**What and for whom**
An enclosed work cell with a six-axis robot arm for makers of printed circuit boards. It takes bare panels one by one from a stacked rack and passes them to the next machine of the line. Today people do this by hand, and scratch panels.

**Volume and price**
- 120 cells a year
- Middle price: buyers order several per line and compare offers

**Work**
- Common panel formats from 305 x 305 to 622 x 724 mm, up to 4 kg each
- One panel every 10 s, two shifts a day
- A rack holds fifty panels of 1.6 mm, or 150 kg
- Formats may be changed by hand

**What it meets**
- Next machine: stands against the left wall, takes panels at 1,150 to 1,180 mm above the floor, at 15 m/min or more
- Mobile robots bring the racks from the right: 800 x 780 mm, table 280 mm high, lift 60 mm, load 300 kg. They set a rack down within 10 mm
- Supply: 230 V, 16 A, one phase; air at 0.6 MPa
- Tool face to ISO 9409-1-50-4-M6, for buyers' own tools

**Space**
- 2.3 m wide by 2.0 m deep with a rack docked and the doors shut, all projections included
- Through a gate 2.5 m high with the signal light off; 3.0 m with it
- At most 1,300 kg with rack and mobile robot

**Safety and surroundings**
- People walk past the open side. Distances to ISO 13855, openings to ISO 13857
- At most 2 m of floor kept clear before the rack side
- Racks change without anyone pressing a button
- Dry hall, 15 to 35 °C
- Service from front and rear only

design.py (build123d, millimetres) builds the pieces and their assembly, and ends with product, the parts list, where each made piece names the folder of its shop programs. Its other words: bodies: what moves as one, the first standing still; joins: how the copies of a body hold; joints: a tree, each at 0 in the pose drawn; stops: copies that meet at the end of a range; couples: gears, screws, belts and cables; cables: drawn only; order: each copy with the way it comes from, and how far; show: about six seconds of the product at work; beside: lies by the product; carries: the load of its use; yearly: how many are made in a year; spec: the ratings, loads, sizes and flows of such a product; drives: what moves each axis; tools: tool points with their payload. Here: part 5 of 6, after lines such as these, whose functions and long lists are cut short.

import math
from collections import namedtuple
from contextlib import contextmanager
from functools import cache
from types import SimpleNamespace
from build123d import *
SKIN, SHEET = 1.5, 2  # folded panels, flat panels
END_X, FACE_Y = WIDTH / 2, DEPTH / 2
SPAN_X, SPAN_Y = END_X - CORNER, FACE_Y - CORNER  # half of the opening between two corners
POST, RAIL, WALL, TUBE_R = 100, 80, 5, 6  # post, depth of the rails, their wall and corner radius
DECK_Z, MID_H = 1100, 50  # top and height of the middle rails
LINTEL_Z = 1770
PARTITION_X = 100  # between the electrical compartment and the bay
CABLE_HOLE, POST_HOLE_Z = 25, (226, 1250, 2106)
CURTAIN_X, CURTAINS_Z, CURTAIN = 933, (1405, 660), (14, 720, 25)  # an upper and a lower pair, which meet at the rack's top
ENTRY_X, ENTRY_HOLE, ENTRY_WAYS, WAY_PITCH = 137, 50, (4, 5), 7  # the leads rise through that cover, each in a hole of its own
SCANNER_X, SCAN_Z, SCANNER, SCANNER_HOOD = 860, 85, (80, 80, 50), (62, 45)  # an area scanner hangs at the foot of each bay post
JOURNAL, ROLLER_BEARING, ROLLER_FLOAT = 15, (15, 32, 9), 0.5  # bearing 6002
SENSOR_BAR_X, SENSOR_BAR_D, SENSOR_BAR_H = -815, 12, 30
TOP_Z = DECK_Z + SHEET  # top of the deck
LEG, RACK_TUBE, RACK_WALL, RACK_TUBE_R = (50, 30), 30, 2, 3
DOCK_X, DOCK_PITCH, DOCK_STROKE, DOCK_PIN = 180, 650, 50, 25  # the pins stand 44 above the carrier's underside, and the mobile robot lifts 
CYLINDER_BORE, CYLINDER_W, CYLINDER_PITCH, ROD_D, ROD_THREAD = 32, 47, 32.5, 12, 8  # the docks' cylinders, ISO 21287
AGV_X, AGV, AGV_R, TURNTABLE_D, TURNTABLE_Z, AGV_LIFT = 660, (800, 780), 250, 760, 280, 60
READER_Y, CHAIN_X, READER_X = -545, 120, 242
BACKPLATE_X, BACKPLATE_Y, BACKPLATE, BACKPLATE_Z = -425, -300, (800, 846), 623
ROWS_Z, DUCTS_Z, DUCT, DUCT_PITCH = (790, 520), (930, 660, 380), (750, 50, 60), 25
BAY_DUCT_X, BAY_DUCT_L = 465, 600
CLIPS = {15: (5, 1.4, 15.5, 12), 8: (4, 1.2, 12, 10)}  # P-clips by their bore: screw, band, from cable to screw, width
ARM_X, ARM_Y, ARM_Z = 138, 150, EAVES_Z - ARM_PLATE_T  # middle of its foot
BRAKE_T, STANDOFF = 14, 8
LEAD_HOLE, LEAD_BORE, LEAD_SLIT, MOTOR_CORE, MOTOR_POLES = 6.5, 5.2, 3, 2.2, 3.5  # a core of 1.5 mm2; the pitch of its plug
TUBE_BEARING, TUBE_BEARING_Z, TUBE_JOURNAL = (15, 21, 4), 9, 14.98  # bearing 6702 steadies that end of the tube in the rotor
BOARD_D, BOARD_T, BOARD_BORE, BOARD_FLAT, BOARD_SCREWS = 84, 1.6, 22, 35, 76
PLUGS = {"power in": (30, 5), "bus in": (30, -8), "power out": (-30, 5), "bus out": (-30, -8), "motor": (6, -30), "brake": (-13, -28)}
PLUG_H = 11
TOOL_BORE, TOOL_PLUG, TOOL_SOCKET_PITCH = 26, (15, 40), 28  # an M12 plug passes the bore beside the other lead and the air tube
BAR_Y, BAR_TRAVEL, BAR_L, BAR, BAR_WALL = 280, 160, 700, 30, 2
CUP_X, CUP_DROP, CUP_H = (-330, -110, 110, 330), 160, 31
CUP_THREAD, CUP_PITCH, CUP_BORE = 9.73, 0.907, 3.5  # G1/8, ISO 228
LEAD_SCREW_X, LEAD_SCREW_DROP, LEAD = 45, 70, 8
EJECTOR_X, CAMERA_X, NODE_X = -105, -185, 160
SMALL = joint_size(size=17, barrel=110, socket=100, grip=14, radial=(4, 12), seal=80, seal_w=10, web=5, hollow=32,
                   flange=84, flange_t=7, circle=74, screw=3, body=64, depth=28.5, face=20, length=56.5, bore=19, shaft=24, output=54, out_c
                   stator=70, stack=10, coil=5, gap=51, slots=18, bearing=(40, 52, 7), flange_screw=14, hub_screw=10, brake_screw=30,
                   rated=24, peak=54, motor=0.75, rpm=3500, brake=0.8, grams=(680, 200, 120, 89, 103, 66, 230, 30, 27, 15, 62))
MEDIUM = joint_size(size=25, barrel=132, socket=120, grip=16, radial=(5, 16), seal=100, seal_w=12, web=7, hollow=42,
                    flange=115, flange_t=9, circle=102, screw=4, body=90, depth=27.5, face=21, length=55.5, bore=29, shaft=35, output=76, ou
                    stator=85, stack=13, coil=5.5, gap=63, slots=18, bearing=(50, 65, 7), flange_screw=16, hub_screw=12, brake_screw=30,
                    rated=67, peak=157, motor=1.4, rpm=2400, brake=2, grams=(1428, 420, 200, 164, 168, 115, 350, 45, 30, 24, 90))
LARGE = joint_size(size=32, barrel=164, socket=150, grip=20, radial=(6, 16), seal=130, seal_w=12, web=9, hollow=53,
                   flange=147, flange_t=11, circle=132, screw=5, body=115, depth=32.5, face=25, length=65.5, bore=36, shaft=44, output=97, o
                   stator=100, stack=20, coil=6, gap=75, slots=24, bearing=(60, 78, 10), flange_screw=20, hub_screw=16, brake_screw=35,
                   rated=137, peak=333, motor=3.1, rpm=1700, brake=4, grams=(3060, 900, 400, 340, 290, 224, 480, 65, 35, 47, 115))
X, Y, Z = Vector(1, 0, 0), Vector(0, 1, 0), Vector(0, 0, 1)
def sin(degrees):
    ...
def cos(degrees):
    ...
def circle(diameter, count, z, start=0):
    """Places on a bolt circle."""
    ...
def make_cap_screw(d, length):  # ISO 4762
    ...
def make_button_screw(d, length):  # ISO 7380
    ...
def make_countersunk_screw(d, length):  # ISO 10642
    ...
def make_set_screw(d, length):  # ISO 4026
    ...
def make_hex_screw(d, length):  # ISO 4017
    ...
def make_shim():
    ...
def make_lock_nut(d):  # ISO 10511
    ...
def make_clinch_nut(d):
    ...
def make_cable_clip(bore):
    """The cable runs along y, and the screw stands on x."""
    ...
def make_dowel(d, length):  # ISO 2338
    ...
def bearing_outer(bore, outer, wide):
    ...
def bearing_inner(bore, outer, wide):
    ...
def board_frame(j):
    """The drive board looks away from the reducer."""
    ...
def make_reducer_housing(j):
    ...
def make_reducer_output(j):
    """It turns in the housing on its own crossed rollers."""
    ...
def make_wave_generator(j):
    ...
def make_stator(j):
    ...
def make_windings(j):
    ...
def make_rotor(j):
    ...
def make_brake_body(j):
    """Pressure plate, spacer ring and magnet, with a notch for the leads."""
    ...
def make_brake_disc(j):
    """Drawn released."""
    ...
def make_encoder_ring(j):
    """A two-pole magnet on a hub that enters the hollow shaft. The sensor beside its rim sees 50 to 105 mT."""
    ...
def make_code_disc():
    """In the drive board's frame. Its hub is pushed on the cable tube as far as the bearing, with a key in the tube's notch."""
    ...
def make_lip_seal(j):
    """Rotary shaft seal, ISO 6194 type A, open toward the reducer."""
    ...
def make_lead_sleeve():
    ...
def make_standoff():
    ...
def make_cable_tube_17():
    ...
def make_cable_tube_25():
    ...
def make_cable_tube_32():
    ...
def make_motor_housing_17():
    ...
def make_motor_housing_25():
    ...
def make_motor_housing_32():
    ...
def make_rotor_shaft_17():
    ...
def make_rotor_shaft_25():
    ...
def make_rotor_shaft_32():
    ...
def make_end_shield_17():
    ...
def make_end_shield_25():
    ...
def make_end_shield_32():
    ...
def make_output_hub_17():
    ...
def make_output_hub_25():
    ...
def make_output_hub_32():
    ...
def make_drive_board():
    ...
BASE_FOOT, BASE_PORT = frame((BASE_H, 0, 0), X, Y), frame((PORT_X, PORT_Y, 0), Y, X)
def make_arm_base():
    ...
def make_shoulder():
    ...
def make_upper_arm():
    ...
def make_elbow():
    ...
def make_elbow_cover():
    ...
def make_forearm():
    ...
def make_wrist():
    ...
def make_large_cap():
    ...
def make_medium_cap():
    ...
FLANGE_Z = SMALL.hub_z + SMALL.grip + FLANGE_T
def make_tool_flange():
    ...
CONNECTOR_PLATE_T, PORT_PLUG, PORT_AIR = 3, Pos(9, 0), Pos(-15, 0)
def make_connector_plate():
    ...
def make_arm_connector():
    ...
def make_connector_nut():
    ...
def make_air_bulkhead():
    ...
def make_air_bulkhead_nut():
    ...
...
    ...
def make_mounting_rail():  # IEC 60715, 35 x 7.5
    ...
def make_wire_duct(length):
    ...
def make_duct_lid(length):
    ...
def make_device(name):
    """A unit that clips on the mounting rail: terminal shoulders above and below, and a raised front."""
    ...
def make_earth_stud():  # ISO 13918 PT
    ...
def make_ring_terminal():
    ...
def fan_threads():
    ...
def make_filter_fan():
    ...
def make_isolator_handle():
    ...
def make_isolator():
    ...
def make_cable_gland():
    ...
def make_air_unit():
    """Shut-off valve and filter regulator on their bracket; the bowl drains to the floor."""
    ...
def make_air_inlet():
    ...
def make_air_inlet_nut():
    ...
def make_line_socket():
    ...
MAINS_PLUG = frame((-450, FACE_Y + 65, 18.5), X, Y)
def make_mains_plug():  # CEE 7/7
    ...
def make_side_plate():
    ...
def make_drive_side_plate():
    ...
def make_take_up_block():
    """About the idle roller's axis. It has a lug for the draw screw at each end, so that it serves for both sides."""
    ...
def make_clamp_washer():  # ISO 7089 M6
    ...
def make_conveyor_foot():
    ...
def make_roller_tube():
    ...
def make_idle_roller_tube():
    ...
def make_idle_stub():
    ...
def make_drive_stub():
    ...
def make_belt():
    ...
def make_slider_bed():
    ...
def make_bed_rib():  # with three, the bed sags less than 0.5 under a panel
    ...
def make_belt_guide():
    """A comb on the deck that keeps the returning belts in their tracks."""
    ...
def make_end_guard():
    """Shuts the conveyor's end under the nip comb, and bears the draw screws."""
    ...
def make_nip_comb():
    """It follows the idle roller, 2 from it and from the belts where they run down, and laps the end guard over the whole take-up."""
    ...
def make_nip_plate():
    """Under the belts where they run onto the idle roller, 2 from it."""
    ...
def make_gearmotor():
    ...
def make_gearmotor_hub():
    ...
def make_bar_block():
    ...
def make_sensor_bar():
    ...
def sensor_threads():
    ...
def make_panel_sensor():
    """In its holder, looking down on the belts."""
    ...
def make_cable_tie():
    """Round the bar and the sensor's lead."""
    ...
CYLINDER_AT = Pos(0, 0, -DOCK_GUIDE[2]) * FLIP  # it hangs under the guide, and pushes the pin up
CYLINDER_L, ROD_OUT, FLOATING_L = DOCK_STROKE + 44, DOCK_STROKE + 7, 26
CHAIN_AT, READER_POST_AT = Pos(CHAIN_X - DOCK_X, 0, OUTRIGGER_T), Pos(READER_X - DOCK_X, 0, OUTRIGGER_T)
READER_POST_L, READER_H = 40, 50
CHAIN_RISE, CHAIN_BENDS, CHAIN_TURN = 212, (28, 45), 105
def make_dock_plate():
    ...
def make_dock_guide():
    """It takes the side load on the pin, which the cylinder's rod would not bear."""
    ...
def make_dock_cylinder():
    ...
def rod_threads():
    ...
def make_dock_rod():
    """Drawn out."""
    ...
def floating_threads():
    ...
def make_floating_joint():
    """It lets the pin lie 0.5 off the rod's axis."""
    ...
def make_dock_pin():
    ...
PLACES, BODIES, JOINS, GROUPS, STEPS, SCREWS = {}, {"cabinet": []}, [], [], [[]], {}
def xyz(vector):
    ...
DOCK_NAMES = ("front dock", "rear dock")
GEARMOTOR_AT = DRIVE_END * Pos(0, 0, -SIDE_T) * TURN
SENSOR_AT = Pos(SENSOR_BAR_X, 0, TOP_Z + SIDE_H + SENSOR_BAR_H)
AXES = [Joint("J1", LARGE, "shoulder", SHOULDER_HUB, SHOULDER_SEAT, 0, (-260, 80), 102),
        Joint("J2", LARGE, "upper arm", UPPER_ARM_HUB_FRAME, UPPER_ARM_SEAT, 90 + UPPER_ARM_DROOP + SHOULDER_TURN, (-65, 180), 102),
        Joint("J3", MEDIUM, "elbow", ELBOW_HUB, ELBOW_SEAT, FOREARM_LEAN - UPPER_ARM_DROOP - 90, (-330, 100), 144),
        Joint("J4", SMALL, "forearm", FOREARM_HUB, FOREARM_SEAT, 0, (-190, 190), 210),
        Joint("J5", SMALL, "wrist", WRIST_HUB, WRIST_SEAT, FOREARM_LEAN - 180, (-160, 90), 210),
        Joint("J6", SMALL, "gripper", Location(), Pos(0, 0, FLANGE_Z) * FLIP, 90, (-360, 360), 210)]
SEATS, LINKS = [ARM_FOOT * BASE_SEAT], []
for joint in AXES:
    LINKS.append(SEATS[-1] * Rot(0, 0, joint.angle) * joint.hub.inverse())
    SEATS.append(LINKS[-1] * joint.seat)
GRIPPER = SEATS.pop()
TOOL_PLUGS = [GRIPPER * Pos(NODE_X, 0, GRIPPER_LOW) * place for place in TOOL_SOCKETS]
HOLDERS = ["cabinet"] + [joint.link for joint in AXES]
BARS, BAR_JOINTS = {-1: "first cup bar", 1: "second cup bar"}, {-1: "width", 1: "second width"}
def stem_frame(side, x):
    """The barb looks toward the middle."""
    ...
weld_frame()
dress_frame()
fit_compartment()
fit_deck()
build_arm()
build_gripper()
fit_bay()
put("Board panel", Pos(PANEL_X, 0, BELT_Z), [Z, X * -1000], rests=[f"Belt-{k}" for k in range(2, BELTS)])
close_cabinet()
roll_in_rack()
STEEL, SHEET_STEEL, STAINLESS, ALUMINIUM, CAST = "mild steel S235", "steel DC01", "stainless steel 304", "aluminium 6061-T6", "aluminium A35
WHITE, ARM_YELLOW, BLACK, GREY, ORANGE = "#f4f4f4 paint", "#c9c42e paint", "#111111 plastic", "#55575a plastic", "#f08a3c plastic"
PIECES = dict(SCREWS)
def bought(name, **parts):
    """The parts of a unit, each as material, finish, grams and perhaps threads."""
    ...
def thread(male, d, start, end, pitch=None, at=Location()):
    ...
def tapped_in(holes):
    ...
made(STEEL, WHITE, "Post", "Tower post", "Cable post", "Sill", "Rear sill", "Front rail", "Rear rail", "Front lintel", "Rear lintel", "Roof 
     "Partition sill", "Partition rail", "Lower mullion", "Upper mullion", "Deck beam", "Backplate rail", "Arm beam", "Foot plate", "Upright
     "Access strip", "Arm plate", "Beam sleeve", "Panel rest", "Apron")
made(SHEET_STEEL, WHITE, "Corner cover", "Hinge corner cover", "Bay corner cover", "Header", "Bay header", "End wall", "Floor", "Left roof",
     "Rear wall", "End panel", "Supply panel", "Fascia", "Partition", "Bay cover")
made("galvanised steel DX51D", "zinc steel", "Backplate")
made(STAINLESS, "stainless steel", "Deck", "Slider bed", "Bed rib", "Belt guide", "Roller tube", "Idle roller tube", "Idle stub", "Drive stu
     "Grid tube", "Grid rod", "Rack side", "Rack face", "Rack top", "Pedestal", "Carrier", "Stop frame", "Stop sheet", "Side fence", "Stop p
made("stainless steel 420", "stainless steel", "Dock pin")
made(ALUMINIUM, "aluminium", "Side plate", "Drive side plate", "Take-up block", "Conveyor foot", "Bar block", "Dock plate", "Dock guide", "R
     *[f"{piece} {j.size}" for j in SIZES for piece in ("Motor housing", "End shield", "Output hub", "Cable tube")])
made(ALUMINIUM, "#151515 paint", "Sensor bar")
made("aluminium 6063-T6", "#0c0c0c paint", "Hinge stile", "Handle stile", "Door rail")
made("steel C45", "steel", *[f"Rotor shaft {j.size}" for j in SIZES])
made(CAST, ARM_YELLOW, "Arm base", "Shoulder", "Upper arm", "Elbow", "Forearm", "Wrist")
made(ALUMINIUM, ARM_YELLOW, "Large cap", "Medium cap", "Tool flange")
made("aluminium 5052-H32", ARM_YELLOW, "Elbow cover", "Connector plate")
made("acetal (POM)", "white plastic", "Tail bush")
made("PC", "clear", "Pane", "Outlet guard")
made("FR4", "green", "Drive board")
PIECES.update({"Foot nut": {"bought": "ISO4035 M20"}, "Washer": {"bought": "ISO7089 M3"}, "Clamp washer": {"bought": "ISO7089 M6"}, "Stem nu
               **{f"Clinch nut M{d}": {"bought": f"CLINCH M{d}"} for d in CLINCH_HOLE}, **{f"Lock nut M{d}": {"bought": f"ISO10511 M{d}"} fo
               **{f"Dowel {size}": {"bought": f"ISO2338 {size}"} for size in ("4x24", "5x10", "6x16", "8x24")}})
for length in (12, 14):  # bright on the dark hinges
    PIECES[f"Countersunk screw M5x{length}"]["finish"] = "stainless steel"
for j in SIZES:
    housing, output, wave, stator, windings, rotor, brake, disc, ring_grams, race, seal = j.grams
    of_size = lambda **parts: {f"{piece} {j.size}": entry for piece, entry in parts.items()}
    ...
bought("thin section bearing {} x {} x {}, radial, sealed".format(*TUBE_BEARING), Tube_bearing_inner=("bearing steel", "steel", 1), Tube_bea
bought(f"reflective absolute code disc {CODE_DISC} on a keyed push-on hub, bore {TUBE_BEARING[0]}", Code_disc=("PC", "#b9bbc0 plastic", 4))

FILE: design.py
bought("brass board spacer M3, 8 high, with a stud", Standoff=("brass", "brass", 1.6, thread(True, 3, 0, -6), thread(False, 3, STANDOFF, 2)))
bought("hybrid panel connector M20, 48 V 40 A with two 24 V rails and bus, keyed", Arm_connector=("brass", "nickel", 60, thread(True, 20, 0, -12, 1.5)))
bought("nylon cable gland with cord grip, thread M20 x 1.5, shut on a cord of 8", Cable_gland=("PA6", "#c9ccd0 plastic", 14, thread(True, 20, 0, -9, 1.5)))
bought("mains plug 230 V 16 A with earth, CEE 7/7, moulded on a cord 3 x 1.5", Mains_plug=("PVC", BLACK, 50))
bought("signal panel socket M20, 24 V, twelve poles, keyed", Line_socket=("brass", "nickel", 45, thread(True, 20, 0, -12, 1.5)))
bought("lockable air shut-off valve and filter regulator 0.6 MPa with gauge and drain, on a bracket", Air_unit=("aluminium", "#c9ccd0 plastic", 450))
bought("connector lock nut M20 x 1.5", Connector_nut=("brass", "nickel", 6, thread(False, 20, 0, 4, 1.5)))
bought("push-in bulkhead fitting M12 x 1, for 4 mm air tube", Air_bulkhead=("brass", "nickel", 18, thread(True, 12, 0, -12, 1)), Air_bulkhead_nut=("brass", "nickel", 2, thread(False, 12, 0, 4, 1)))
bought("push-in bulkhead fitting M14 x 1, for 6 mm air tube", Air_inlet=("brass", "nickel", 24, thread(True, INLET_THREAD, 0, -12, 1)), Air_inlet_nut=("brass", "nickel", 3, thread(False, INLET_THREAD, 0, 4, 1)))
for piece, kind in (("Tool power plug", "L-coded, 63 V 16 A"), ("Tool plug", "A-coded, five poles, 60 V 4 A")):
    bought(f"straight plug M12 x 1, {kind}, moulded on its lead", **{piece: ("PVC and brass", BLACK, 12, thread(False, 12, -SOCKET_THREAD, 0, 1))})

bought("profile rail and carriage miniature 9, standard, 200 long, 1.86 kN", Guide_rail=("steel", "steel", 72), Guide_carriage=("steel", "steel", 16, tapped_in(carriage_threads())))
bought("lead screw stepper motor 17 x 40, 24 V 1.7 A, opposed Tr8 x 8, 620 long, with two nuts",
       Stepper=("steel", "blackened steel", 260, tapped_in(stepper_threads())), Lead_screw=("stainless steel", "steel", 230), Lead_nut=("acetal (POM)", BLACK, 17))
bought("spring plunger for suction cups M10 x 1, stroke 10, G1/8 port", Cup_stem=("stainless steel", "steel", 60, thread(True, 10, 12, 0, 1), thread(False, CUP_THREAD, -STEM_L, 9 - STEM_L, CUP_PITCH)))
bought("bellows suction cup 30 mm, 1.5 folds, silicone, G1/8 male, 24 N", Cup_fitting=("brass", "nickel", 12.5, thread(True, CUP_THREAD, 0, 7.5, CUP_PITCH)), Suction_cup=("silicone rubber", "black rubber", 3.55))
bought("vacuum ejector, two zones of four ports, each with 24 V 2 W suction valve, blow-off valve, check valve and vacuum switch", Ejector=("aluminium", "aluminium", 190, tapped_in(unit_threads("Ejector"))))
bought("smart camera 24 V 3 W with lens and image processor, serial output", Camera=("aluminium", BLACK, 110, tapped_in(unit_threads("Camera"))))
bought("bus node 48 V with fuse 3 A, 24 V converter, stepper driver 2 A, serial port and 8 inputs and outputs, L-coded power socket, A-coded bus socket, brass inserts M4",
       Gripper_node=("PA6", GREY, 160, tapped_in(unit_threads("Gripper node")), *[thread(True, 12, 0, -SOCKET_L, 1, at) for at in TOOL_SOCKETS]))

bought("levelling foot M20 x 140, base 85, 1500 kg", Foot_stud=("steel", "zinc steel", 350, thread(True, 20, 160, 44)), Foot_pad=("PA6", "#d8c9a0 plastic", 140))
bought("quarter-turn latch 22 with square socket insert and 44 cam", Latch=("zinc", "#e8b414 plastic", 55, thread(True, 22, -2, -18, 1.5), tapped_in(latch_threads())),
       Latch_nut=("steel", "zinc steel", 10, thread(False, 22, 0, 5, 1.5)), Latch_cam=("steel", "zinc steel", 24))
bought("rubber grommet 60", Grommet=("rubber EPDM", "black rubber", 6))
for piece, sheet in (("Post grommet", WALL), ("Deck grommet", SHEET)):
    PIECES[piece] = {"bought": f"push-in edge grommet {CABLE_HOLE}, groove {sheet}", "material": "rubber EPDM", "finish": "black rubber", "grams": 2, "flexible": True}
PIECES["Entry grommet"] = {"bought": f"push-in grommet {ENTRY_HOLE} for 20 leads, groove {SHEET}", "material": "rubber EPDM", "finish": "black rubber", "grams": 13, "flexible": True}
bought("sleeve grommet 16 x 10, 2 long", Roof_grommet=("rubber EPDM", "black rubber", 0.9))
bought("sleeve grommet 12 x 8, 38 long", Stop_sleeve=("rubber EPDM", "black rubber", 2.8))
bought("slit sleeve grommet 6.5 x 5.2, 11 long", Lead_sleeve=("silicone", "black rubber", 0.2))
bought("corner cube for 30 x 30 profile", Door_corner=("zinc", GREY, 110))
bought("hinge for 30 x 30 profile, 64 x 52", Fixed_leaf=("zinc", GREY, 75), Moving_leaf=("zinc", GREY, 65))
bought("bridge handle 132, brass inserts M6", Handle=("PA6-GF30", GREY, 95, tapped_in(handle_threads())))
bought("coded safety door switch 24 V 6 W, two channels, with guard locking magnet 500 N, 30 N when released", Door_switch=("PA6 and steel", BLACK, 260))
bought("shoulder screw ISO 7379, 8 x 10, M6", Stay_pin=("steel", "blackened steel", 11, thread(True, 6, 0, -9.5)))
bought("shim washer 5.3 x 15, 2 thick or as the gap asks", Shim=("steel", "zinc steel", 2.4))
bought("coded keeper plate for a door's holding magnet", Door_strike=("steel", "zinc steel", 42))
bought("touch panel 7 inch, 24 V 10 W", Touch_panel=("ABS", "#b9bbc0 plastic", 560), Display=("glass", "#10245c plastic", 50))
bought("screen cover 230 x 180 with torque hinge and clear lid", Screen_frame=("aluminium", "#dcdde0 plastic", 330, tapped_in(cover_threads())), Screen_lid=("PC", "clear", 140))
for colour, finish in (("Green", "#17a34a"), ("White", "#f2f2f2"), ("Yellow", "#f0c814"), ("Red", "#d81420")):
    bought(f"push button head 22, translucent {colour.lower()}", **{f"{colour} button": ("PA6", f"{finish} plastic", 22)})
bought("contact block 24 V 3 A with clip-on collar, two contacts and pilot lamp", Contact_block=("PA6", BLACK, 45))
bought("emergency stop head 22, mushroom 40, turn to release", Stop_button=("PA6", "#d81420 plastic", 40))
bought("guard collar 64 for an emergency stop", Stop_guard=("PA6", "#e8b414 plastic", 25))
bought("slim emergency stop station 24 V, two channels", Bay_station=("PA6", "#e6e6e6 plastic", 90), Bay_stop=("PA6", "#e01420 plastic", 20))
bought("signal tower 52, three tiers with buzzer, 24 V 5 W", Tower_base=("PC", "#3a3b3e plastic", 330), Tower_ring=("PC", "#3a3b3e plastic", 10), Tower_buzzer=("PC", "#3a3b3e plastic", 60),
       Green_lens=("PC", "#1fa850 plastic", 45), Yellow_lens=("PC", "#f0d018 plastic", 45), Red_lens=("PC", "#d8181e plastic", 45))
bought("slim safety light curtain 720, resolution 14, cascadable, with partial muting, 24 V 3 W, sender or receiver, with its brackets", Light_curtain=("aluminium", WHITE, 420))
bought("safety laser scanner 24 V 6 W, 270 deg, range 5 m, resolution 50, two fields at a time with muting, on its bracket", Area_scanner=("aluminium and PC", BLACK, 800))
bought("coded safety proximity switch 24 V, two channels, range 35", Rack_switch=("PA6", BLACK, 60))
bought("coded tag for a safety proximity reader", Rack_tag=("PA6", BLACK, 15))
bought("key switch 24 V 6 A in a case, spring return, two contacts", Release_switch=("PA6", "#e8b414 plastic", 150))

bought("mounting rail 35 x 7.5, 750 long", Mounting_rail=("steel", "zinc steel", 250))
for length in (DUCT[0], BAY_DUCT_L):
    bought(f"slotted wiring duct 50 x 60, {length} long", **{f"Wire duct {length}": ("PVC", "#9a9da0 plastic", round(0.35 * length))})
    bought(f"clip-on lid for wiring duct 50, {length} long", **{f"Duct lid {length}": ("PVC", "#9a9da0 plastic", round(0.12 * length))})
for bore, grams in zip(CLIPS, (1.6, 0.7)):
    bought(f"P-clip for a bundle of {bore}, nylon, hole for M{CLIPS[bore][0]}", **{f"Cable clip {bore}": ("PA6", "#f0f0f0 plastic", grams)})
bought("cable tie 3.6 wide, nylon, cut off", Cable_tie=("PA6", BLACK, 0.3))
for piece, name, grams in (("Main breaker", "residual current circuit breaker 230 V C16, 30 mA, two poles", 250), ("Breaker", "circuit breaker 230 V C10, two poles", 230),
                           ("Arm breaker", "circuit breaker 60 V DC C13, two poles", 230), ("Buffer", "capacitor buffer 24 V 10 A, holds 2 s", 700),
                           ("Contactor", "safety contactor, four poles, 48 V DC 32 A and 230 V 16 A, coil 24 V", 480), ("Safety relay", "configurable safety relay 24 V, 32 inputs, 12 outputs, two of them 4 A", 340),
                           ("Controller", "programmable controller 24 V, 24 inputs, 16 outputs", 520), ("Network switch", "network switch 24 V, 5 ports", 220), ("Terminal row", "terminal blocks 24 V, eight with fuses of 2 to 4 A, and earth, 15 ways", 160),
                           ("Drive supply", "power supply 230 V to 48 V 20 A, 30 A peak", 2400), ("Control supply", "power supply 230 V to 24 V 10 A", 1000),
                           ("Conveyor drive", "speed controller 230 V 120 W for a brushless motor, safe torque off", 700), ("Arm controller", "robot motion controller 24 V with retentive memory, braking chopper and 48 V 30 A arm outlet", 1500),
                           ("Valve terminal", "valve terminal 24 V, three 5/2 valves", 650), ("Dump valve", "safety dump and soft-start valve 24 V, with pressure switch", 450)):
    bought(f"{name}, with rail clip", **{piece: ("PA6", "#c9ccd0 plastic", grams)})
bought("toothed earth ring terminal for M5, 2.5 mm2", Ring_terminal=("copper", "tin", 2))
bought("earth stud M5, 12 long, for stud welding, copper plated", Earth_stud=(STEEL, "copper", 1.9, thread(True, 5, 12, 1)))
bought("filter fan 24 V 5 W, 124 x 124 cut-out, brass inserts M4", Filter_fan=("ABS", "#dcdde0 plastic", 480, tapped_in(fan_threads())))
bought("isolator switch 230 V 20 A, two poles, 22 mount", Isolator_handle=("PA6", "#d81420 plastic", 50), Isolator=("PA6", BLACK, 130))

bought("elastic flat belt 40 x 2, antistatic, endless 2095, stretched 2% by the take-up", Belt=("polyurethane rubber", "#2f3a36 rubber", 200))
bought("hollow-shaft brushless gear motor 230 V 90 W, 107 rpm, 5 N m", Gearmotor=("aluminium", "#3a3b3e paint", 1900), Gearmotor_hub=("steel", "steel", 160))
bought("photoelectric sensor 24 V in a bar holder with a brass insert M5", Panel_sensor=("PA6", BLACK, 45, tapped_in(sensor_threads())))
bought(f"compact air cylinder, bore {CYLINDER_BORE}, stroke {DOCK_STROKE}, double acting, with two 24 V end switches", Dock_cylinder=("aluminium", "aluminium", 330), Dock_rod=("stainless steel", "stainless steel", 105, tapped_in(rod_threads())))
bought(f"floating joint M{ROD_THREAD} for a cylinder rod", Floating_joint=("steel", "zinc steel", 50, thread(True, ROD_THREAD, 0, 9), tapped_in(floating_threads())))
bought("code reader 24 V 4 W, M6 stud", Code_reader=("aluminium", "#dcdde0 plastic", 170, thread(True, 6, 0, -10)))
bought("cable chain 17 x 22 with end bracket", Cable_chain=("PA6", "#f0f0f0 plastic", 100))
bought("adjustable panel guide on two posts, with a flush guide face", Panel_guide=("aluminium", "#e6e6e6 plastic", 380))
bought("ribbed insert for tube {} x {} x {}, with a sliding sole of PTFE, 150 kg".format(*LEG, RACK_WALL), Rack_glide=("PA6", "#b9bbc0 plastic", 12))
bought("circuit board panel 724 x 622", Board_panel=("FR4", "#b9b4a8 plastic", 1500))
PIECES["Board panel"]["prop"] = True
bought(f"mobile robot with lifting turntable, stroke {AGV_LIFT}, 300 kg load, 48 V battery", Mobile_robot=("steel and ABS", ORANGE, 92000), Lift_column=("steel", "#5a2410 paint", 14000), Turntable=("steel", ORANGE, 16000),
       Scanner_window=("PC", BLACK, 300), Drive_wheel=("polyurethane", "black rubber", 2400), Castor_wheel=("polyurethane", "black rubber", 400))


# ---------------------------------------------------------------- cables and air tubes
CABLES, LANES = [], {}
POWER, SIGNAL, AIR, EARTH = "black rubber", "#6f7378 plastic", "#2f6fd0 plastic", "#7fb818 plastic"
BEND = 3.3  # radius of a bend, in diameters
Corner = namedtuple("Corner", "at body radius", defaults=("cabinet", None))


def route(d, finish, *corners_):
    """A cable that runs straight from corner to corner and rounds each."""
    points = [c if isinstance(c, Corner) else Corner(Vector(c)) for c in corners_]
    ways = [(b.at - a.at).normalized() for a, b in zip(points, points[1:])]
    through = [(points[0].body, points[0].at, ways[0])]
    for c, before, after in zip(points[1:], ways, ways[1:]):
        reach = max(0.5, (c.radius or BEND * d) * math.tan(math.radians(before.get_angle(after)) / 2))
        through += [(c.body, c.at - before * reach, before), (c.body, c.at + after * reach, after)]
    through.append((points[-1].body, points[-1].at, ways[-1]))
    kept = [point for point, following in zip(through, through[1:]) if (following[1] - point[1]).length > 0.5] + through[-1:]
    CABLES.append({"d": d, "finish": finish, "through": [[body, xyz(at), xyz(way)] for body, at, way in kept]})


def on(place, body, *points):
    return [Corner((place * Pos(*point)).position, body) for point in points]


def wire_arm():
    """Power and bus go from board to board, threaded through the hollow joints by their flat board plugs; the air tube follows, through to the gripper.
    The last two leads end in the tool plugs, which pull out through the adapter when the gripper comes off."""
    top, port = BOARD_T + PLUG_H, ARM_FOOT * BASE_PORT
    boards = [seat * board_frame(joint.j) for joint, seat in zip(AXES, SEATS)]
    exits = (62, 92, 101, 80, 35, FLANGE_Z + 37)  # where they turn, beyond each hub

    def hollow(k, x, y, z, further=0):
        return on(boards[k], HOLDERS[k], (x, y, z)) + on(boards[k], AXES[k].link, (x, y, AXES[k].j.board_z - exits[k] - further))

    def approach(k, y, z):
        return on(boards[k], HOLDERS[k], *[[(58, y, z)], [(50, y, z)], [(80, y, 0), (48, y, z)], [(30, y, 60)], [(50, y, z)], [(48, y, z)]][k])

    for name, d, finish, lane, socket, tool in (("power", 5, POWER, (2.5, 2.5), 8, TOOL_PLUGS[0]), ("bus", 4, SIGNAL, (1, -3.5), -8, TOOL_PLUGS[1])):
        plug_in, plug_out = PLUGS[f"{name} in"], PLUGS[f"{name} out"]
        pin = on(port * PORT_PLUG, "cabinet", (0, socket / 3, -9), (0, socket / 3, -25))
        route(d, finish, *pin, *approach(0, plug_in[1], top), *on(boards[0], "cabinet", (*plug_in, top)))
        ends = [approach(k, plug_in[1], top) + on(boards[k], HOLDERS[k], (*plug_in, top)) for k in range(1, 5)]
        side = math.copysign(35, socket)  # a loop in the wrist: it takes twist, and lets J6 be plugged in before the wrist goes on its hub
        ends += [on(boards[5], "wrist", (55, 0, -44), (55, side, -44), (55, side, top), (*plug_in, top)), on(tool, "gripper", (0, 0, TOOL_PLUG[1] + 5), (0, 0, TOOL_PLUG[1] - SOCKET_THREAD))]
        for k, end in enumerate(ends):
            route(d, finish, *on(boards[k], HOLDERS[k], (*plug_out, top), (*plug_out, top + BEND * d)), *hollow(k, *lane, top + BEND * d, 12 * (k == 4)), *end)
    tube_ = on(port * PORT_AIR, "cabinet", (0, 0, -9), (0, 0, -32))
    for k in range(6):
        tube_ += (approach(k, -1.5, top + 4) if k != 3 else []) + hollow(k, -3, 0.5, top + 4 if k != 3 else 60)
    route(4, AIR, *tube_, *on(GRIPPER, "gripper", (-40, 0, -37), (EJECTOR_X + 41, 0, -37)))
    for joint, board, holder in zip(AXES, boards, HOLDERS):
        j, past = joint.j, -BOARD_FLAT - 3.5
        (x, y), coil = PLUGS["motor"], j.board_z - j.stack_z + j.coil
        for pole, core in zip((0, -1, 1), circle(2.6, 3, 0, 90)):
            across, out, fan = core.position.X, core.position.Y - j.lead_r, pole * MOTOR_CORE * 1.1
            route(MOTOR_CORE, POWER, *on(board, holder, (across, out, coil), (across, out, -BRAKE_T - STANDOFF + 3), (fan, min(past, out), -5), (x + pole * MOTOR_POLES, past, top), (x + pole * MOTOR_POLES, y, top)))
        x, y = PLUGS["brake"]
        route(2, SIGNAL, *on(board, holder, (x, past + 1, -STANDOFF), (x, past + 1, top), (x, y, top)))


def wire_gripper():
    motor_y = -BRACKET_Y - 30
    route(4, SIGNAL, *on(GRIPPER, "gripper", (NODE_X - 30, -28, -32), (NODE_X - 30, -50, -32), (LEAD_SCREW_X + 40, -85, -70), (LEAD_SCREW_X + 40, motor_y, -70), (LEAD_SCREW_X + 21, motor_y, -70)))
    route(3, SIGNAL, *on(GRIPPER, "gripper", (NODE_X, 12, -46), (NODE_X, 12, -90), (CAMERA_X + 32, 12, -90), (CAMERA_X + 32, 12, -36), (CAMERA_X + 16, 12, -36)))
    route(3, SIGNAL, *on(GRIPPER, "gripper", (NODE_X, -12, -46), (NODE_X, -12, -90), (EJECTOR_X, -12, -90), (EJECTOR_X, -12, -48)))
    for zone, cups in ((-1, CUP_X[1:3]), (1, CUP_X[::3])):  # the inner four cups and the outer four, which are shut off where they overhang a panel
        for k, ((cup, side), port) in enumerate(zip([(cup, side) for cup in cups for side in BARS], EJECTOR_PORTS)):
            x, barb_z = EJECTOR_X + port, BAR_Z - BAR_WALL + BARB.position.Z
            route(4, AIR, *on(GRIPPER, "gripper", (x, zone * 28, -37), (x, zone * 46, -37), (x, zone * 46, -96 - 5 * k)), *on(GRIPPER, BARS[side], (cup, side * (BAR_Y - 50), barb_z), (cup, side * (BAR_Y - BARB.position.Y), barb_z)))


def lane(duct):
    """The next free place in a duct: across it, and above the backplate."""
    n = LANES[duct] = LANES.get(duct, -1) + 1
    return DUCTS[duct].position.Y + 6 * (n % 3 - 1), 16 + 5 * (n // 3 % 5)


def terminal(device, side, k=0, shift=0):
    """The duct above (1) or below (-1) a device, and the place of a terminal on that side."""
    row, places, _, high, _ = DEVICES[device]
    return row + (side < 0), places[k] + shift, ROWS[row].position.Y + side * high / 2


def wire(d, finish, start, end):
    (duct, x0, y0), (_, x1, y1) = terminal(*start), terminal(*end)
    y, z = lane(duct)
    route(d, finish, *on(BACKPLATE_FACE, "cabinet", (x0, y0, z), (x0, y, z), (x1, y, z), (x1, y1, z)))


def field(d, finish, start, *corners_, end=1, reach=28, rise=None):
    """From a device along its duct, out at the right (1) or left (-1) end, perhaps up or down to a height, and on round the corners."""
    duct, x, y0 = terminal(*start)
    y, z = lane(duct)
    out = end * (BACKPLATE[0] / 2 + reach)
    riser = [(out, rise - BACKPLATE_Z, z)] if rise else []
    route(d, finish, *on(BACKPLATE_FACE, "cabinet", (x, y0, z), (x, y, z), (out, y, z), *riser), *corners_)


def clipped(row, across=0, lift=0, clips=slice(None), beyond=30):
    """The two ends of a straight run through a row of clips."""
    bore, places = CLIP_ROWS[row]
    centres = [(place * Pos(across, 0, bore / 2 + CLIPS[bore][1] + lift)).position for place in places]
    way = (centres[-1] - centres[0]).normalized() * beyond
    return centres[clips][0] - way, centres[clips][-1] + way

def wire_compartment():
    inside = lambda at, *points: on(SUPPLY_PANEL_AT * at, "cabinet", *points)
    lanes = iter([(SUPPLY_DUCT * Pos(0, 7 * (n % 3 - 1), 14 + 7 * (n // 3))).position for n in range(12)])

    def to_rear(d, finish, start, at, *points):
        """Down into the duct on the end sill, along it, and up behind a unit of the supply panel."""
        (x, y, z), ends, reach = next(lanes), inside(at, (*points[0][:2], -150), *points), DUCT[0] / 2 + 35
        field(d, finish, start, (x, y - reach, DUCTS_Z[terminal(*start)[0]]), (x, y - reach, z), (x, ends[0].at.Y, z), (ends[0].at.X, ends[0].at.Y, z), *ends, end=-1)

    plug, out = MAINS_PLUG.position, MAINS_PLUG.position.Y - FACE_Y
    route(8, POWER, plug, plug - X * 60, *inside(GLAND, (0, plug.Z - LOWER_PAN_Z - GLAND.position.Y, out), (0, 0, out), (0, 0, -44)), *inside(ISOLATOR, (0, -32, -44)))
    route(3, EARTH, *inside(GLAND, (0, 0, -9), (0, 0, -115)), *on(CORD_EARTH, "cabinet", (120, 0, 3), (22, 0, 3)))
    to_rear(6, POWER, ("Main breaker", 1), ISOLATOR, (0, 75, -44), (0, 32, -44))
    for start, end in ((("Main breaker", -1), ("Breaker", -1, 0)), (("Main breaker", -1), ("Breaker", -1, 1)), (("Breaker", -1, 0), ("Drive supply", 1, 0, -25)), (("Breaker", 1, 0), ("Contactor", 1, 1)),
                       (("Drive supply", 1, 0, 25), ("Arm breaker", -1)), (("Arm breaker", 1), ("Contactor", 1, 1)), (("Contactor", -1, 1), ("Contactor", -1, 0)),
                       (("Contactor", -1, 0), ("Arm controller", 1, 0, -25)), (("Contactor", -1, 0), ("Conveyor drive", 1)), (("Breaker", -1, 1), ("Control supply", 1, 0, 25))):
        wire(6, POWER, start, end)
    for start, end in ((("Control supply", -1), ("Buffer", -1)), (("Buffer", 1), ("Terminal row", -1)), (("Terminal row", 1), ("Controller", 1, 0, 50)), (("Terminal row", 1), ("Safety relay", 1)), (("Terminal row", 1), ("Network switch", 1)),
                       (("Terminal row", -1), ("Arm controller", 1, 0, 25)), (("Safety relay", 1, 0, -25), ("Contactor", 1, 0)), (("Safety relay", 1, 0, -25), ("Contactor", 1, 1)),
                       (("Safety relay", -1, 0, -25), ("Arm controller", 1)), (("Safety relay", -1, 0, -25), ("Conveyor drive", 1, 0, 25)), (("Safety relay", -1), ("Dump valve", 1, 0, 25)), (("Safety relay", 1), ("Controller", 1, 0, -50)),
                       (("Controller", -1, 0, 50), ("Network switch", -1)), (("Network switch", -1), ("Arm controller", 1)), (("Controller", -1), ("Valve terminal", 1, 0, -25)),
                       (("Controller", -1, 0, -50), ("Conveyor drive", 1, 0, -25)), (("Terminal row", -1, 0, -25), ("Valve terminal", 1, 0, -50)), (("Controller", -1, 0, 25), ("Dump valve", 1, 0, -25))):
        wire(3, SIGNAL, start, end)
    field(3, EARTH, ("Terminal row", -1, 0, 25), *on(ROW_EARTH, "cabinet", (90, 0, 3), (22, 0, 3)))
    for sheet, rail in STRAPS.values():  # with a loop, so that the sheet can be set aside
        route(3, EARTH, *on(sheet, "cabinet", (22, 0, 3), (140, 0, 3)), *on(rail, "cabinet", (45, 0, 230), (45, 0, 3), (22, 0, 3)))
    route(6, AIR, *inside(AIR_UNIT, (40, 0, AIR_UNIT_OUT)), *inside(AIR_INLET, (0, 0, AIR_UNIT_OUT), (0, 0, 14)))
    to_rear(6, AIR, ("Dump valve", -1), AIR_INLET, (0, 0, -12))
    wire(4, AIR, ("Dump valve", 1), ("Valve terminal", 1, 0, 50))
    for name, start in (("next machine", ("Controller", 1)), ("network", ("Network switch", 1)), ("pendant", ("Arm controller", -1, 0, -25)), ("pendant", ("Safety relay", 1))):
        to_rear(4, SIGNAL, start, LINE_SOCKETS[name], (0, 0, -12))
    for fan in FANS:
        for finish, pole in ((SIGNAL, -3), (POWER, 3)):
            to_rear(2, finish, ("Terminal row", -1, 0, pole), fan, (pole, 0, -55))


def wire_deck():
    port, (low, _, high) = ARM_FOOT * BASE_PORT, POST_HOLE_Z
    for d, finish, start, inlet, proud, across in ((9, POWER, ("Arm controller", -1, 0, 25), PORT_PLUG, 33, -2.5), (4, AIR, ("Valve terminal", -1), PORT_AIR, 17, 5)):
        x, y, sill, eaves = POST_WAY_X + across, POST_WAY_Y + across, clipped("end sill", across, beyond=70), clipped("roof rail", across)
        field(d, finish, start, (x, sill[0].Y, DUCTS_Z[2]), *sill, (x, SPAN_Y - 40, low), (x, y, low), (x, y, high), (30 - SPAN_X, y, high), eaves[0], (ARM_X, y, eaves[1].Z),
              *on(port * inlet, "cabinet", (0, 0, 140), (0, 0, proud)), end=-1)
    (x, y), (first, _), socket = DECK_WAYS[1], clipped("partition rail"), (GEARMOTOR_AT * Pos(31, 70, 33)).position
    field(6, POWER, ("Conveyor drive", -1), (first.X, y, first.Z), (x, y, first.Z), (x, y, socket.Z), (x, socket.Y, socket.Z), socket, reach=first.X - BACKPLATE_X - BACKPLATE[0] / 2, rise=first.Z)
    (x, y), on_bar = DECK_WAYS[0], SENSOR_BAR_D / 2 + 1.5
    field(3, SIGNAL, ("Controller", 1, 0, -50), (x, y, 1020), *on(SENSOR_AT, "cabinet", (0, y, 30), (0, -470, 30), (0, -440, on_bar), (0, -10, on_bar)), end=-1, rise=1020)


def wire_bay():
    ducted = iter([(column, row) for row in (2, 1, 0, -1) for column in (-2, -1, 0)])
    above, below = iter([(column, row) for row in (2, 1, 0) for column in (1, 2)]), iter([(column, -2) for column in (2, 1, 0, -1, -2)])

    def to_bay(d, finish, start, way, x, *corners_):
        """Through a column and row of the partition's grommet as far as x, and round the corners."""
        y, z = PARTITION_WAY[0] + WAY_PITCH * way[0], PARTITION_WAY[1] + WAY_PITCH * way[1]
        field(d, finish, start, (3, y, z), (x, y, z), *corners_, rise=z)

    def riser(way):
        """Where such a lead turns again, over its hole in the entry grommet."""
        return Vector(ENTRY_X + WAY_PITCH * (0.5 - way[1]), PARTITION_WAY[0] + WAY_PITCH * way[0], BAY_DUCT.position.Z + 6 * (way[1] - 0.5))

    def over_cover(d, finish, start, *corners_):
        way = next(above)
        to_bay(d, finish, start, way, riser(way).X, (riser(way).X, riser(way).Y, MID_LOW + SWITCH_LEAD_H), *corners_)

    def by_duct(d, start, x, *corners_):
        """Up into the bay's duct, along it, and up through the slot nearest to x, or past its end."""
        way, slot = next(ducted), BAY_DUCT_X + DUCT_PITCH * round((x - BAY_DUCT_X) / DUCT_PITCH)
        top = riser(way)
        to_bay(d, SIGNAL, start, way, top.X, top, (slot, top.Y, top.Z), (slot, top.Y, DECK_Z + 35), *corners_)

    for at, deep, start in [(at, 50, ("Safety relay" if colour == "White" else "Controller", 1)) for colour, at in BUTTONS.items()] + [(STOP, 50, ("Safety relay", 1)), (SCREEN * Pos(-70, 0), 34, ("Network switch", 1))]:
        by_duct(4, start, (FASCIA_AT * at).position.X, *on(FASCIA_AT * at, "cabinet", (0, 0, -deep - 40), (0, 0, -deep)))
    tower, entry = TOWER.position, Vector(SPAN_X - 22, -POST_WAY_Y, POST_HOLE_Z[1])
    by_duct(4, ("Controller", 1, 0, -25), entry.X, entry - Y * 3, (tower.X, -POST_WAY_Y - 3, entry.Z), tower + Z * 230)
    by_duct(4, ("Safety relay", -1), entry.X, entry + Y * 3, (SPAN_X + 40, 3 - POST_WAY_Y, entry.Z), *on(BAY_STOP, "cabinet", (0, 0, -90), (0, 0, 0)))
    for at, across in zip(DOOR_SWITCHES, (1.9, -1.9)):
        (_, post), (lintel, _) = clipped("upper mullion", across), clipped("front lintel", across)
        by_duct(4, ("Safety relay", -1, 0, 25), post.X, post, (post.X, post.Y, LINTEL_Z - 60), (post.X, lintel.Y, lintel.Z), (at.position.X + 100, lintel.Y, lintel.Z),
                *on(at, "cabinet", (85, DOOR_SWITCH[1] + 8, -16), (62, DOOR_SWITCH[1] - 10, -16), (DOOR_SWITCH[0] / 2 + 10, DOOR_SWITCH[1] - 10, -16)))
    (first, last), (near, far), beam_y = clipped("partition", 3, 3), clipped("rear rail"), SPAN_Y - CURTAIN[2] / 2
    curtain = lambda side: [(SPAN_X - 20, side * beam_y, far.Z), (CURTAIN_X - CURTAIN[0] / 2, side * beam_y, far.Z)]
    by_duct(4, ("Safety relay", 1, 0, 25), SPAN_X - 70, (SPAN_X - 20, -beam_y, DECK_Z + 35), *curtain(-1))
    over_cover(4, SIGNAL, ("Safety relay", 1, 0, 25), first, (last.X, near.Y, last.Z), near, (SPAN_X - 20, far.Y, far.Z), *curtain(1))
    for side in CURTAINS:  # the lower pair hangs on the upper one
        route(4, SIGNAL, (CURTAIN_X, side * beam_y, CURTAINS_Z[0] - CURTAIN[1] / 2), (CURTAIN_X, side * beam_y, CURTAINS_Z[1] + CURTAIN[1] / 2))
    release = on(RELEASE_SWITCH, "cabinet", (-80, 0, MID_H + 35), (-80, 0, SWITCH_LEAD_H), (-SWITCH_L / 2, 0, SWITCH_LEAD_H))
    by_duct(4, ("Safety relay", -1), release[0].at.X, *release)
    over_cover(4, SIGNAL, ("Safety relay", 1), *on(RACK_SWITCH, "cabinet", (ENTRY_X - READER_X, 0, SWITCH_LEAD_H), (-SWITCH_L / 2, 0, SWITCH_LEAD_H)))
    for k, dock in enumerate(DOCKS):
        for finish, start, deep, place in ((AIR, ("Valve terminal", 1, 0, 25 * k), 6, (3, -2)), (SIGNAL, ("Controller", -1, 0, -25), 32, (-2, 3)), (AIR, ("Valve terminal", 1, 0, 25 * k), CYLINDER_L - 6, (-2, -2))):
            port, run, down = (dock * CYLINDER_AT * Pos(-CYLINDER_W / 2, 0, deep)).position, clipped("partition", *place, slice(2)), (DOCK_WAY * Pos(*reversed(place))).position
            if k:
                over_cover(4, finish, start, *run, (down.X, down.Y, run[1].Z), (down.X, down.Y, port.Z), (down.X, port.Y, port.Z), port)
            else:
                to_bay(4, finish, start, next(below), down.X, (down.X, port.Y, port.Z), port)
    first, last = clipped("partition foot", beyond=20)
    for side, row in ((1, "rear sill"), (-1, "sill")):
        (near, far), inlet = clipped(row), SCANNERS[side].position - X * SCANNER[0] / 2
        across = [(first.X, PARTITION_WAY[0], first.Z), first, last, (last.X, near.Y, near.Z)] if side > 0 else [(ENTRY_X, near.Y, near.Z)]
        to_bay(4, SIGNAL, ("Safety relay", 1), next(below), PARTITION_X + 24, *across, near, (far.X + 20, far.Y, far.Z), (far.X + 20, inlet.Y, far.Z), (inlet.X, inlet.Y, far.Z))
    small, large = CHAIN_BENDS
    apex, run = CHAIN_RISE + small * math.tan(math.radians(CHAIN_TURN / 2)), READER_X - CHAIN_X
    foot, first, second, end = on(READER_STAND * CHAIN_AT, "cabinet", (0, 0, MID_LOW + SWITCH_LEAD_H - TOP_Z - OUTRIGGER_T), (0, 0, apex), (run, 0, apex + run * cos(CHAIN_TURN) / sin(CHAIN_TURN)), (run, 0, READER_POST_L + READER_H))
    over_cover(4, SIGNAL, ("Network switch", 1), foot, first._replace(radius=small), second._replace(radius=large), end)


wire_arm()
wire_gripper()
wire_deck()
wire_compartment()
wire_bay()


def flow(place, start, end, bar, bore):
    return {"of": "air", "bar": bar, "in": xyz((place * start).position), "out": xyz((place * end).position), "bore": bore}


FLOWS = [flow(SUPPLY_PANEL_AT * AIR_INLET, Pos(0, 0, 12), Pos(0, 0, -10), 6, 4), flow(ARM_FOOT * BASE_PORT * PORT_AIR, Pos(0, 0, 15), Pos(0, 0, -7), 6, 2.5),
         flow(stem_frame(1, CUP_X[0]), Pos(0, 0, -STEM_L - 16), BARB * Pos(0, -2), 0.6, 2)]

# ---------------------------------------------------------------- one cycle: fetch a panel from the rack and lay it on the belts
def pose(*angles, seconds, steady=False, **more):
    return {"move": {**{joint.name: angle for joint, angle in zip(AXES, angles)}, **more}, "seconds": seconds, **({"steady": True} if steady else {})}


RAISED, AT_FRONT, TURNING, OVER_RACK = (0, -22, 21.5, 0, -0.5, 0), (-53, -20, 32, 0, 12, 43), (-107, -24, 29.5, 0, 5.5, 47), (-142.7, -23.7, -2.1, 0, -25.8, 52.7)
LOWERING, ON_RACK = (-142.7, -12.1, -12, 0, -24.1, 52.7), (-142.7, -0.9, -23.9, 0, -24.8, 52.7)
TILTED, ON_BELTS = (4, -16.3, 11.9, -15.7, -4, 9.5), (0, -5.5, -12.3, 0, -17.8, 0)
SHOW = [pose(*RAISED, seconds=0.5, width=25), pose(*AT_FRONT, seconds=0.7, steady=True, width=75), pose(*TURNING, seconds=0.6, steady=True, width=30), pose(*OVER_RACK, seconds=0.6, width=0),
        pose(*LOWERING, seconds=0.3, steady=True), pose(*ON_RACK, seconds=0.3), pose(*LOWERING, seconds=0.3), pose(*OVER_RACK, seconds=0.3, steady=True),
        pose(*TURNING, seconds=0.5, steady=True), pose(*AT_FRONT, seconds=0.6, steady=True), pose(*RAISED, seconds=0.7, steady=True),
        pose(*TILTED, seconds=0.5), pose(*ON_BELTS, seconds=0.5), pose(0, 0, 0, 0, 0, 0, seconds=0.8, conveyor=340, **dict.fromkeys(DOCK_NAMES, DOCK_STROKE))]


def copies(name, piece):
    return [place * piece for place in PLACES[name]]


if __name__ == "__main__":
    assembly = Compound(children=[
        *copies("Post", make_post()),  # Post
        *copies("Tower post", make_tower_post()),  # Tower post
        *copies("Cable post", make_cable_post()),  # Cable post
        *copies("Sill", make_sill()),  # Sill
        *copies("Front rail", make_front_rail()),  # Front rail
        *copies("Front lintel", make_front_lintel()),  # Front lintel
        *copies("Roof rail", make_roof_rail()),  # Roof rail
        *copies("Lower mullion", make_lower_mullion()),  # Lower mullion
        *copies("Header", make_header()),  # Header
        *copies("Partition strip", make_partition_strip()),  # Partition strip
        *copies("Upright strip", make_upright_strip()),  # Upright strip
        *copies("Narrow strip", make_narrow_strip()),  # Narrow strip
        *copies("Wide strip", make_wide_strip()),  # Wide strip
        *copies("Rear sill", make_rear_sill()),  # Rear sill
        *copies("Rear rail", make_rear_rail()),  # Rear rail
        *copies("Rear lintel", make_rear_lintel()),  # Rear lintel
        *copies("Access strip", make_access_strip()),  # Access strip
        *copies("Upper mullion", make_upper_mullion()),  # Upper mullion
        *copies("End sill", make_end_sill()),  # End sill
        *copies("End rail", make_end_rail()),  # End rail
        *copies("End lintel", make_end_lintel()),  # End lintel
        *copies("End roof rail", make_end_roof_rail()),  # End roof rail
        *copies("Partition sill", make_partition_sill()),  # Partition sill
        *copies("Partition rail", make_partition_rail()),  # Partition rail
        *copies("Floor", make_floor()),  # Floor
        *copies("Deck beam", make_deck_beam()),  # Deck beam
        *copies("Backplate rail", make_backplate_rail()),  # Backplate rail
        *copies("Arm beam", make_arm_beam()),  # Arm beam
        *copies("Beam sleeve", make_beam_sleeve()),  # Beam sleeve
        *copies("End wall", make_end_wall()),  # End wall
        *copies("Clinch nut M5", make_clinch_nut(5)),  # Clinch nut M5
        *copies("Bay header", make_bay_header()),  # Bay header
        *copies("Foot plate", make_foot_plate()),  # Foot plate
        *copies("Corner cover", make_corner_cover()),  # Corner cover
        *copies("Hinge corner cover", make_hinge_corner_cover()),  # Hinge corner cover
        *copies("Bay corner cover", make_bay_corner_cover()),  # Bay corner cover
        *copies("Post grommet", make_post_grommet()),  # Post grommet
        *copies("Stop sleeve", make_stop_sleeve()),  # Stop sleeve
        *copies("Foot stud", make_foot_stud()),  # Foot stud
        *copies("Foot pad", make_foot_pad()),  # Foot pad
        *copies("Foot nut", make_foot_nut()),  # Foot nut
        *copies("Ring terminal", make_ring_terminal()),  # Ring terminal
        *copies("Button screw M5x8", make_button_screw(5, 8)),  # Button screw M5x8
        *copies("Cable clip 15", make_cable_clip(15)),  # Cable clip 15
        *copies("Cable clip 8", make_cable_clip(8)),  # Cable clip 8
        *copies("Button screw M4x8", make_button_screw(4, 8)),  # Button screw M4x8
        *copies("Wire duct 600", make_wire_duct(600)),  # Wire duct 600
        *copies("Duct lid 600", make_duct_lid(600)),  # Duct lid 600
        *copies("Wire duct 750", make_wire_duct(750)),  # Wire duct 750
        *copies("Duct lid 750", make_duct_lid(750)),  # Duct lid 750
        *copies("Backplate", make_backplate()),  # Backplate
        *copies("Clinch nut M4", make_clinch_nut(4)),  # Clinch nut M4
        *copies("Mounting rail", make_mounting_rail()),  # Mounting rail
        *copies("Button screw M4x6", make_button_screw(4, 6)),  # Button screw M4x6
        *copies("Main breaker", make_device("Main breaker")),  # Main breaker
        *copies("Breaker", make_device("Breaker")),  # Breaker
        *copies("Arm breaker", make_device("Arm breaker")),  # Arm breaker
        *copies("Contactor", make_device("Contactor")),  # Contactor
        *copies("Safety relay", make_device("Safety relay")),  # Safety relay
        *copies("Controller", make_device("Controller")),  # Controller
        *copies("Network switch", make_device("Network switch")),  # Network switch
        *copies("Terminal row", make_device("Terminal row")),  # Terminal row
        *copies("Drive supply", make_device("Drive supply")),  # Drive supply
        *copies("Control supply", make_device("Control supply")),  # Control supply
        *copies("Buffer", make_device("Buffer")),  # Buffer
        *copies("Conveyor drive", make_device("Conveyor drive")),  # Conveyor drive
        *copies("Arm controller", make_device("Arm controller")),  # Arm controller
        *copies("Valve terminal", make_device("Valve terminal")),  # Valve terminal
        *copies("Dump valve", make_device("Dump valve")),  # Dump valve
        *copies("Narrow panel", make_narrow_panel()),  # Narrow panel
        *copies("Earth stud", make_earth_stud()),  # Earth stud
        *copies("Lock nut M5", make_lock_nut(5)),  # Lock nut M5
        *copies("Panel rest", make_panel_rest()),  # Panel rest
        *copies("Button screw M3x5", make_button_screw(3, 5)),  # Button screw M3x5
        *copies("Latch", make_latch()),  # Latch
        *copies("Latch nut", make_latch_nut()),  # Latch nut
        *copies("Latch cam", make_latch_cam()),  # Latch cam
        *copies("Wide panel", make_wide_panel()),  # Wide panel
        *copies("Access panel", make_access_panel()),  # Access panel
        *copies("End panel", make_end_panel()),  # End panel
        *copies("Shim", make_shim()),  # Shim
        *copies("Button screw M5x10", make_button_screw(5, 10)),  # Button screw M5x10
        *copies("Supply panel", make_supply_panel()),  # Supply panel
        *copies("Air unit", make_air_unit()),  # Air unit
        *copies("Filter fan", make_filter_fan()),  # Filter fan
        *copies("Isolator handle", make_isolator_handle()),  # Isolator handle
        *copies("Isolator", make_isolator()),  # Isolator
        *copies("Cable gland", make_cable_gland()),  # Cable gland
        *copies("Connector nut", make_connector_nut()),  # Connector nut
        *copies("Air inlet", make_air_inlet()),  # Air inlet
        *copies("Air inlet nut", make_air_inlet_nut()),  # Air inlet nut
        *copies("Line socket", make_line_socket()),  # Line socket
        *copies("Mains plug", make_mains_plug()),  # Mains plug
        *copies("Partition", make_partition()),  # Partition
        *copies("Bay cover", make_bay_cover()),  # Bay cover
        *copies("Entry grommet", make_entry_grommet()),  # Entry grommet
        *copies("Deck grommet", make_deck_grommet()),  # Deck grommet
        *copies("Button screw M5x12", make_button_screw(5, 12)),  # Button screw M5x12
        *copies("Grommet", make_grommet()),  # Grommet
        *copies("Deck", make_deck()),  # Deck
        *copies("Belt guide", make_belt_guide()),  # Belt guide
        *copies("Dock cylinder", make_dock_cylinder()),  # Dock cylinder
        *copies("Dock rod", make_dock_rod()),  # Dock rod
        *copies("Floating joint", make_floating_joint()),  # Floating joint
        *copies("Dock pin", make_dock_pin()),  # Dock pin
        *copies("Dock guide", make_dock_guide()),  # Dock guide
        *copies("Cap screw M5x110", make_cap_screw(5, 110)),  # Cap screw M5x110
        *copies("Dock plate", make_dock_plate()),  # Dock plate
        *copies("Countersunk screw M5x20", make_countersunk_screw(5, 20)),  # Countersunk screw M5x20
        *copies("Button screw M5x16", make_button_screw(5, 16)),  # Button screw M5x16
        *copies("Drive side plate", make_drive_side_plate()),  # Drive side plate
        *copies("Take-up block", make_take_up_block()),  # Take-up block
        *copies("Clamp washer", make_clamp_washer()),  # Clamp washer
        *copies("Button screw M6x30", make_button_screw(6, 30)),  # Button screw M6x30
        *copies("Idle roller tube", make_idle_roller_tube()),  # Idle roller tube
        *copies("Idle stub", make_idle_stub()),  # Idle stub
        *copies("Roller bearing inner", bearing_inner(*ROLLER_BEARING)),  # Roller bearing inner
        *copies("Roller bearing outer", bearing_outer(*ROLLER_BEARING)),  # Roller bearing outer
        *copies("Roller tube", make_roller_tube()),  # Roller tube
        *copies("Drive stub", make_drive_stub()),  # Drive stub
        *copies("Slider bed", make_slider_bed()),  # Slider bed
        *copies("Bed rib", make_bed_rib()),  # Bed rib
        *copies("Button screw M5x20", make_button_screw(5, 20)),  # Button screw M5x20
        *copies("Belt", make_belt()),  # Belt
        *copies("Nip plate", make_nip_plate()),  # Nip plate
        *copies("Side plate", make_side_plate()),  # Side plate
        *copies("End guard", make_end_guard()),  # End guard
        *copies("Hex screw M5x40", make_hex_screw(5, 40)),  # Hex screw M5x40
        *copies("Nip comb", make_nip_comb()),  # Nip comb
        *copies("Button screw M4x10", make_button_screw(4, 10)),  # Button screw M4x10
        *copies("Conveyor foot", make_conveyor_foot()),  # Conveyor foot
        *copies("Button screw M6x16", make_button_screw(6, 16)),  # Button screw M6x16
        *copies("Gearmotor", make_gearmotor()),  # Gearmotor
        *copies("Gearmotor hub", make_gearmotor_hub()),  # Gearmotor hub
        *copies("Cap screw M5x70", make_cap_screw(5, 70)),  # Cap screw M5x70
        *copies("Dowel 4x24", make_dowel(4, 24)),  # Dowel 4x24
        *copies("Sensor bar", make_sensor_bar()),  # Sensor bar
        *copies("Panel sensor", make_panel_sensor()),  # Panel sensor
        *copies("Cable tie", make_cable_tie()),  # Cable tie
        *copies("Set screw M5x6", make_set_screw(5, 6)),  # Set screw M5x6
        *copies("Bar block", make_bar_block()),  # Bar block
        *copies("Set screw M5x8", make_set_screw(5, 8)),  # Set screw M5x8
        *copies("Cap screw M5x55", make_cap_screw(5, 55)),  # Cap screw M5x55
        *copies("Arm plate", make_arm_plate()),  # Arm plate
        *copies("Cap screw M10x90", make_cap_screw(10, 90)),  # Cap screw M10x90
        *copies("Arm base", make_arm_base()),  # Arm base
        *copies("Dowel 5x10", make_dowel(5, 10)),  # Dowel 5x10
        *copies("Dowel 8x24", make_dowel(8, 24)),  # Dowel 8x24
        *copies("Connector plate", make_connector_plate()),  # Connector plate
        *copies("Arm connector", make_arm_connector()),  # Arm connector
        *copies("Air bulkhead", make_air_bulkhead()),  # Air bulkhead
        *copies("Air bulkhead nut", make_air_bulkhead_nut()),  # Air bulkhead nut
        *copies("Reducer housing 32", make_reducer_housing(LARGE)),  # Reducer housing 32
        *copies("Reducer output 32", make_reducer_output(LARGE)),  # Reducer output 32
        *copies("Wave generator 32", make_wave_generator(LARGE)),  # Wave generator 32
        *copies("Rotor shaft 32", make_rotor_shaft_32()),  # Rotor shaft 32
        *copies("Cap screw M4x8", make_cap_screw(4, 8)),  # Cap screw M4x8
        *copies("Rotor 32", make_rotor(LARGE)),  # Rotor 32
        *copies("Motor housing 32", make_motor_housing_32()),  # Motor housing 32
        *copies("Cap screw M5x20", make_cap_screw(5, 20)),  # Cap screw M5x20
        *copies("Stator 32", make_stator(LARGE)),  # Stator 32
        *copies("Windings 32", make_windings(LARGE)),  # Windings 32
        *copies("Rotor bearing inner 32", bearing_inner(*LARGE.bearing)),  # Rotor bearing inner 32
        *copies("Rotor bearing outer 32", bearing_outer(*LARGE.bearing)),  # Rotor bearing outer 32
        *copies("End shield 32", make_end_shield_32()),  # End shield 32
        *copies("Lead sleeve", make_lead_sleeve()),  # Lead sleeve
        *copies("Brake 32", make_brake_body(LARGE)),  # Brake 32
        *copies("Brake disc 32", make_brake_disc(LARGE)),  # Brake disc 32
        *copies("Cap screw M3x35", make_cap_screw(3, 35)),  # Cap screw M3x35
        *copies("Encoder ring 32", make_encoder_ring(LARGE)),  # Encoder ring 32
        *copies("Standoff", make_standoff()),  # Standoff
        *copies("Drive board", make_drive_board()),  # Drive board
        *copies("Cap screw M3x6", make_cap_screw(3, 6)),  # Cap screw M3x6
        *copies("Countersunk screw M6x16", make_countersunk_screw(6, 16)),  # Countersunk screw M6x16
        *copies("Lip seal 32", make_lip_seal(LARGE)),  # Lip seal 32
        *copies("Output hub 32", make_output_hub_32()),  # Output hub 32
        *copies("Cable tube 32", make_cable_tube_32()),  # Cable tube 32
        *copies("Cap screw M5x16", make_cap_screw(5, 16)),  # Cap screw M5x16
        *copies("Tube bearing inner", bearing_inner(*TUBE_BEARING)),  # Tube bearing inner
        *copies("Tube bearing outer", bearing_outer(*TUBE_BEARING)),  # Tube bearing outer
        *copies("Code disc", make_code_disc()),  # Code disc
        *copies("Shoulder", make_shoulder()),  # Shoulder
        *copies("Upper arm", make_upper_arm()),  # Upper arm
        *copies("Reducer housing 25", make_reducer_housing(MEDIUM)),  # Reducer housing 25
        *copies("Reducer output 25", make_reducer_output(MEDIUM)),  # Reducer output 25
        *copies("Wave generator 25", make_wave_generator(MEDIUM)),  # Wave generator 25
        *copies("Rotor shaft 25", make_rotor_shaft_25()),  # Rotor shaft 25
        *copies("Cap screw M3x8", make_cap_screw(3, 8)),  # Cap screw M3x8
        *copies("Rotor 25", make_rotor(MEDIUM)),  # Rotor 25
        *copies("Motor housing 25", make_motor_housing_25()),  # Motor housing 25
        *copies("Cap screw M4x16", make_cap_screw(4, 16)),  # Cap screw M4x16
        *copies("Stator 25", make_stator(MEDIUM)),  # Stator 25
        *copies("Windings 25", make_windings(MEDIUM)),  # Windings 25
        *copies("Rotor bearing inner 25", bearing_inner(*MEDIUM.bearing)),  # Rotor bearing inner 25
        *copies("Rotor bearing outer 25", bearing_outer(*MEDIUM.bearing)),  # Rotor bearing outer 25
        *copies("End shield 25", make_end_shield_25()),  # End shield 25
        *copies("Brake 25", make_brake_body(MEDIUM)),  # Brake 25
        *copies("Brake disc 25", make_brake_disc(MEDIUM)),  # Brake disc 25
        *copies("Cap screw M3x30", make_cap_screw(3, 30)),  # Cap screw M3x30
        *copies("Encoder ring 25", make_encoder_ring(MEDIUM)),  # Encoder ring 25
        *copies("Countersunk screw M5x16", make_countersunk_screw(5, 16)),  # Countersunk screw M5x16
        *copies("Lip seal 25", make_lip_seal(MEDIUM)),  # Lip seal 25
        *copies("Output hub 25", make_output_hub_25()),  # Output hub 25
        *copies("Cable tube 25", make_cable_tube_25()),  # Cable tube 25
        *copies("Cap screw M4x12", make_cap_screw(4, 12)),  # Cap screw M4x12
        *copies("Elbow", make_elbow()),  # Elbow

        *copies("Reducer housing 17", make_reducer_housing(SMALL)),  # Reducer housing 17
        *copies("Reducer output 17", make_reducer_output(SMALL)),  # Reducer output 17
        *copies("Wave generator 17", make_wave_generator(SMALL)),  # Wave generator 17
        *copies("Rotor shaft 17", make_rotor_shaft_17()),  # Rotor shaft 17
        *copies("Rotor 17", make_rotor(SMALL)),  # Rotor 17
        *copies("Motor housing 17", make_motor_housing_17()),  # Motor housing 17
        *copies("Cap screw M3x14", make_cap_screw(3, 14)),  # Cap screw M3x14
        *copies("Stator 17", make_stator(SMALL)),  # Stator 17
        *copies("Windings 17", make_windings(SMALL)),  # Windings 17
        *copies("Rotor bearing inner 17", bearing_inner(*SMALL.bearing)),  # Rotor bearing inner 17
        *copies("Rotor bearing outer 17", bearing_outer(*SMALL.bearing)),  # Rotor bearing outer 17
        *copies("End shield 17", make_end_shield_17()),  # End shield 17
        *copies("Brake 17", make_brake_body(SMALL)),  # Brake 17
        *copies("Brake disc 17", make_brake_disc(SMALL)),  # Brake disc 17
        *copies("Encoder ring 17", make_encoder_ring(SMALL)),  # Encoder ring 17
        *copies("Countersunk screw M4x12", make_countersunk_screw(4, 12)),  # Countersunk screw M4x12
        *copies("Lip seal 17", make_lip_seal(SMALL)),  # Lip seal 17
        *copies("Output hub 17", make_output_hub_17()),  # Output hub 17
        *copies("Cable tube 17", make_cable_tube_17()),  # Cable tube 17
        *copies("Cap screw M3x10", make_cap_screw(3, 10)),  # Cap screw M3x10
        *copies("Forearm", make_forearm()),  # Forearm
        *copies("Wrist", make_wrist()),  # Wrist
        *copies("Tool flange", make_tool_flange()),  # Tool flange
        *copies("Large cap", make_large_cap()),  # Large cap
        *copies("Medium cap", make_medium_cap()),  # Medium cap
        *copies("Elbow cover", make_elbow_cover()),  # Elbow cover
        *copies("Cap screw M10x30", make_cap_screw(10, 30)),  # Cap screw M10x30
        *copies("Gripper frame", make_gripper_frame()),  # Gripper frame
        *copies("Gripper adapter", make_gripper_adapter()),  # Gripper adapter
        *copies("Dowel 6x16", make_dowel(6, 16)),  # Dowel 6x16
        *copies("Ejector", make_ejector()),  # Ejector
        *copies("Cap screw M4x14", make_cap_screw(4, 14)),  # Cap screw M4x14
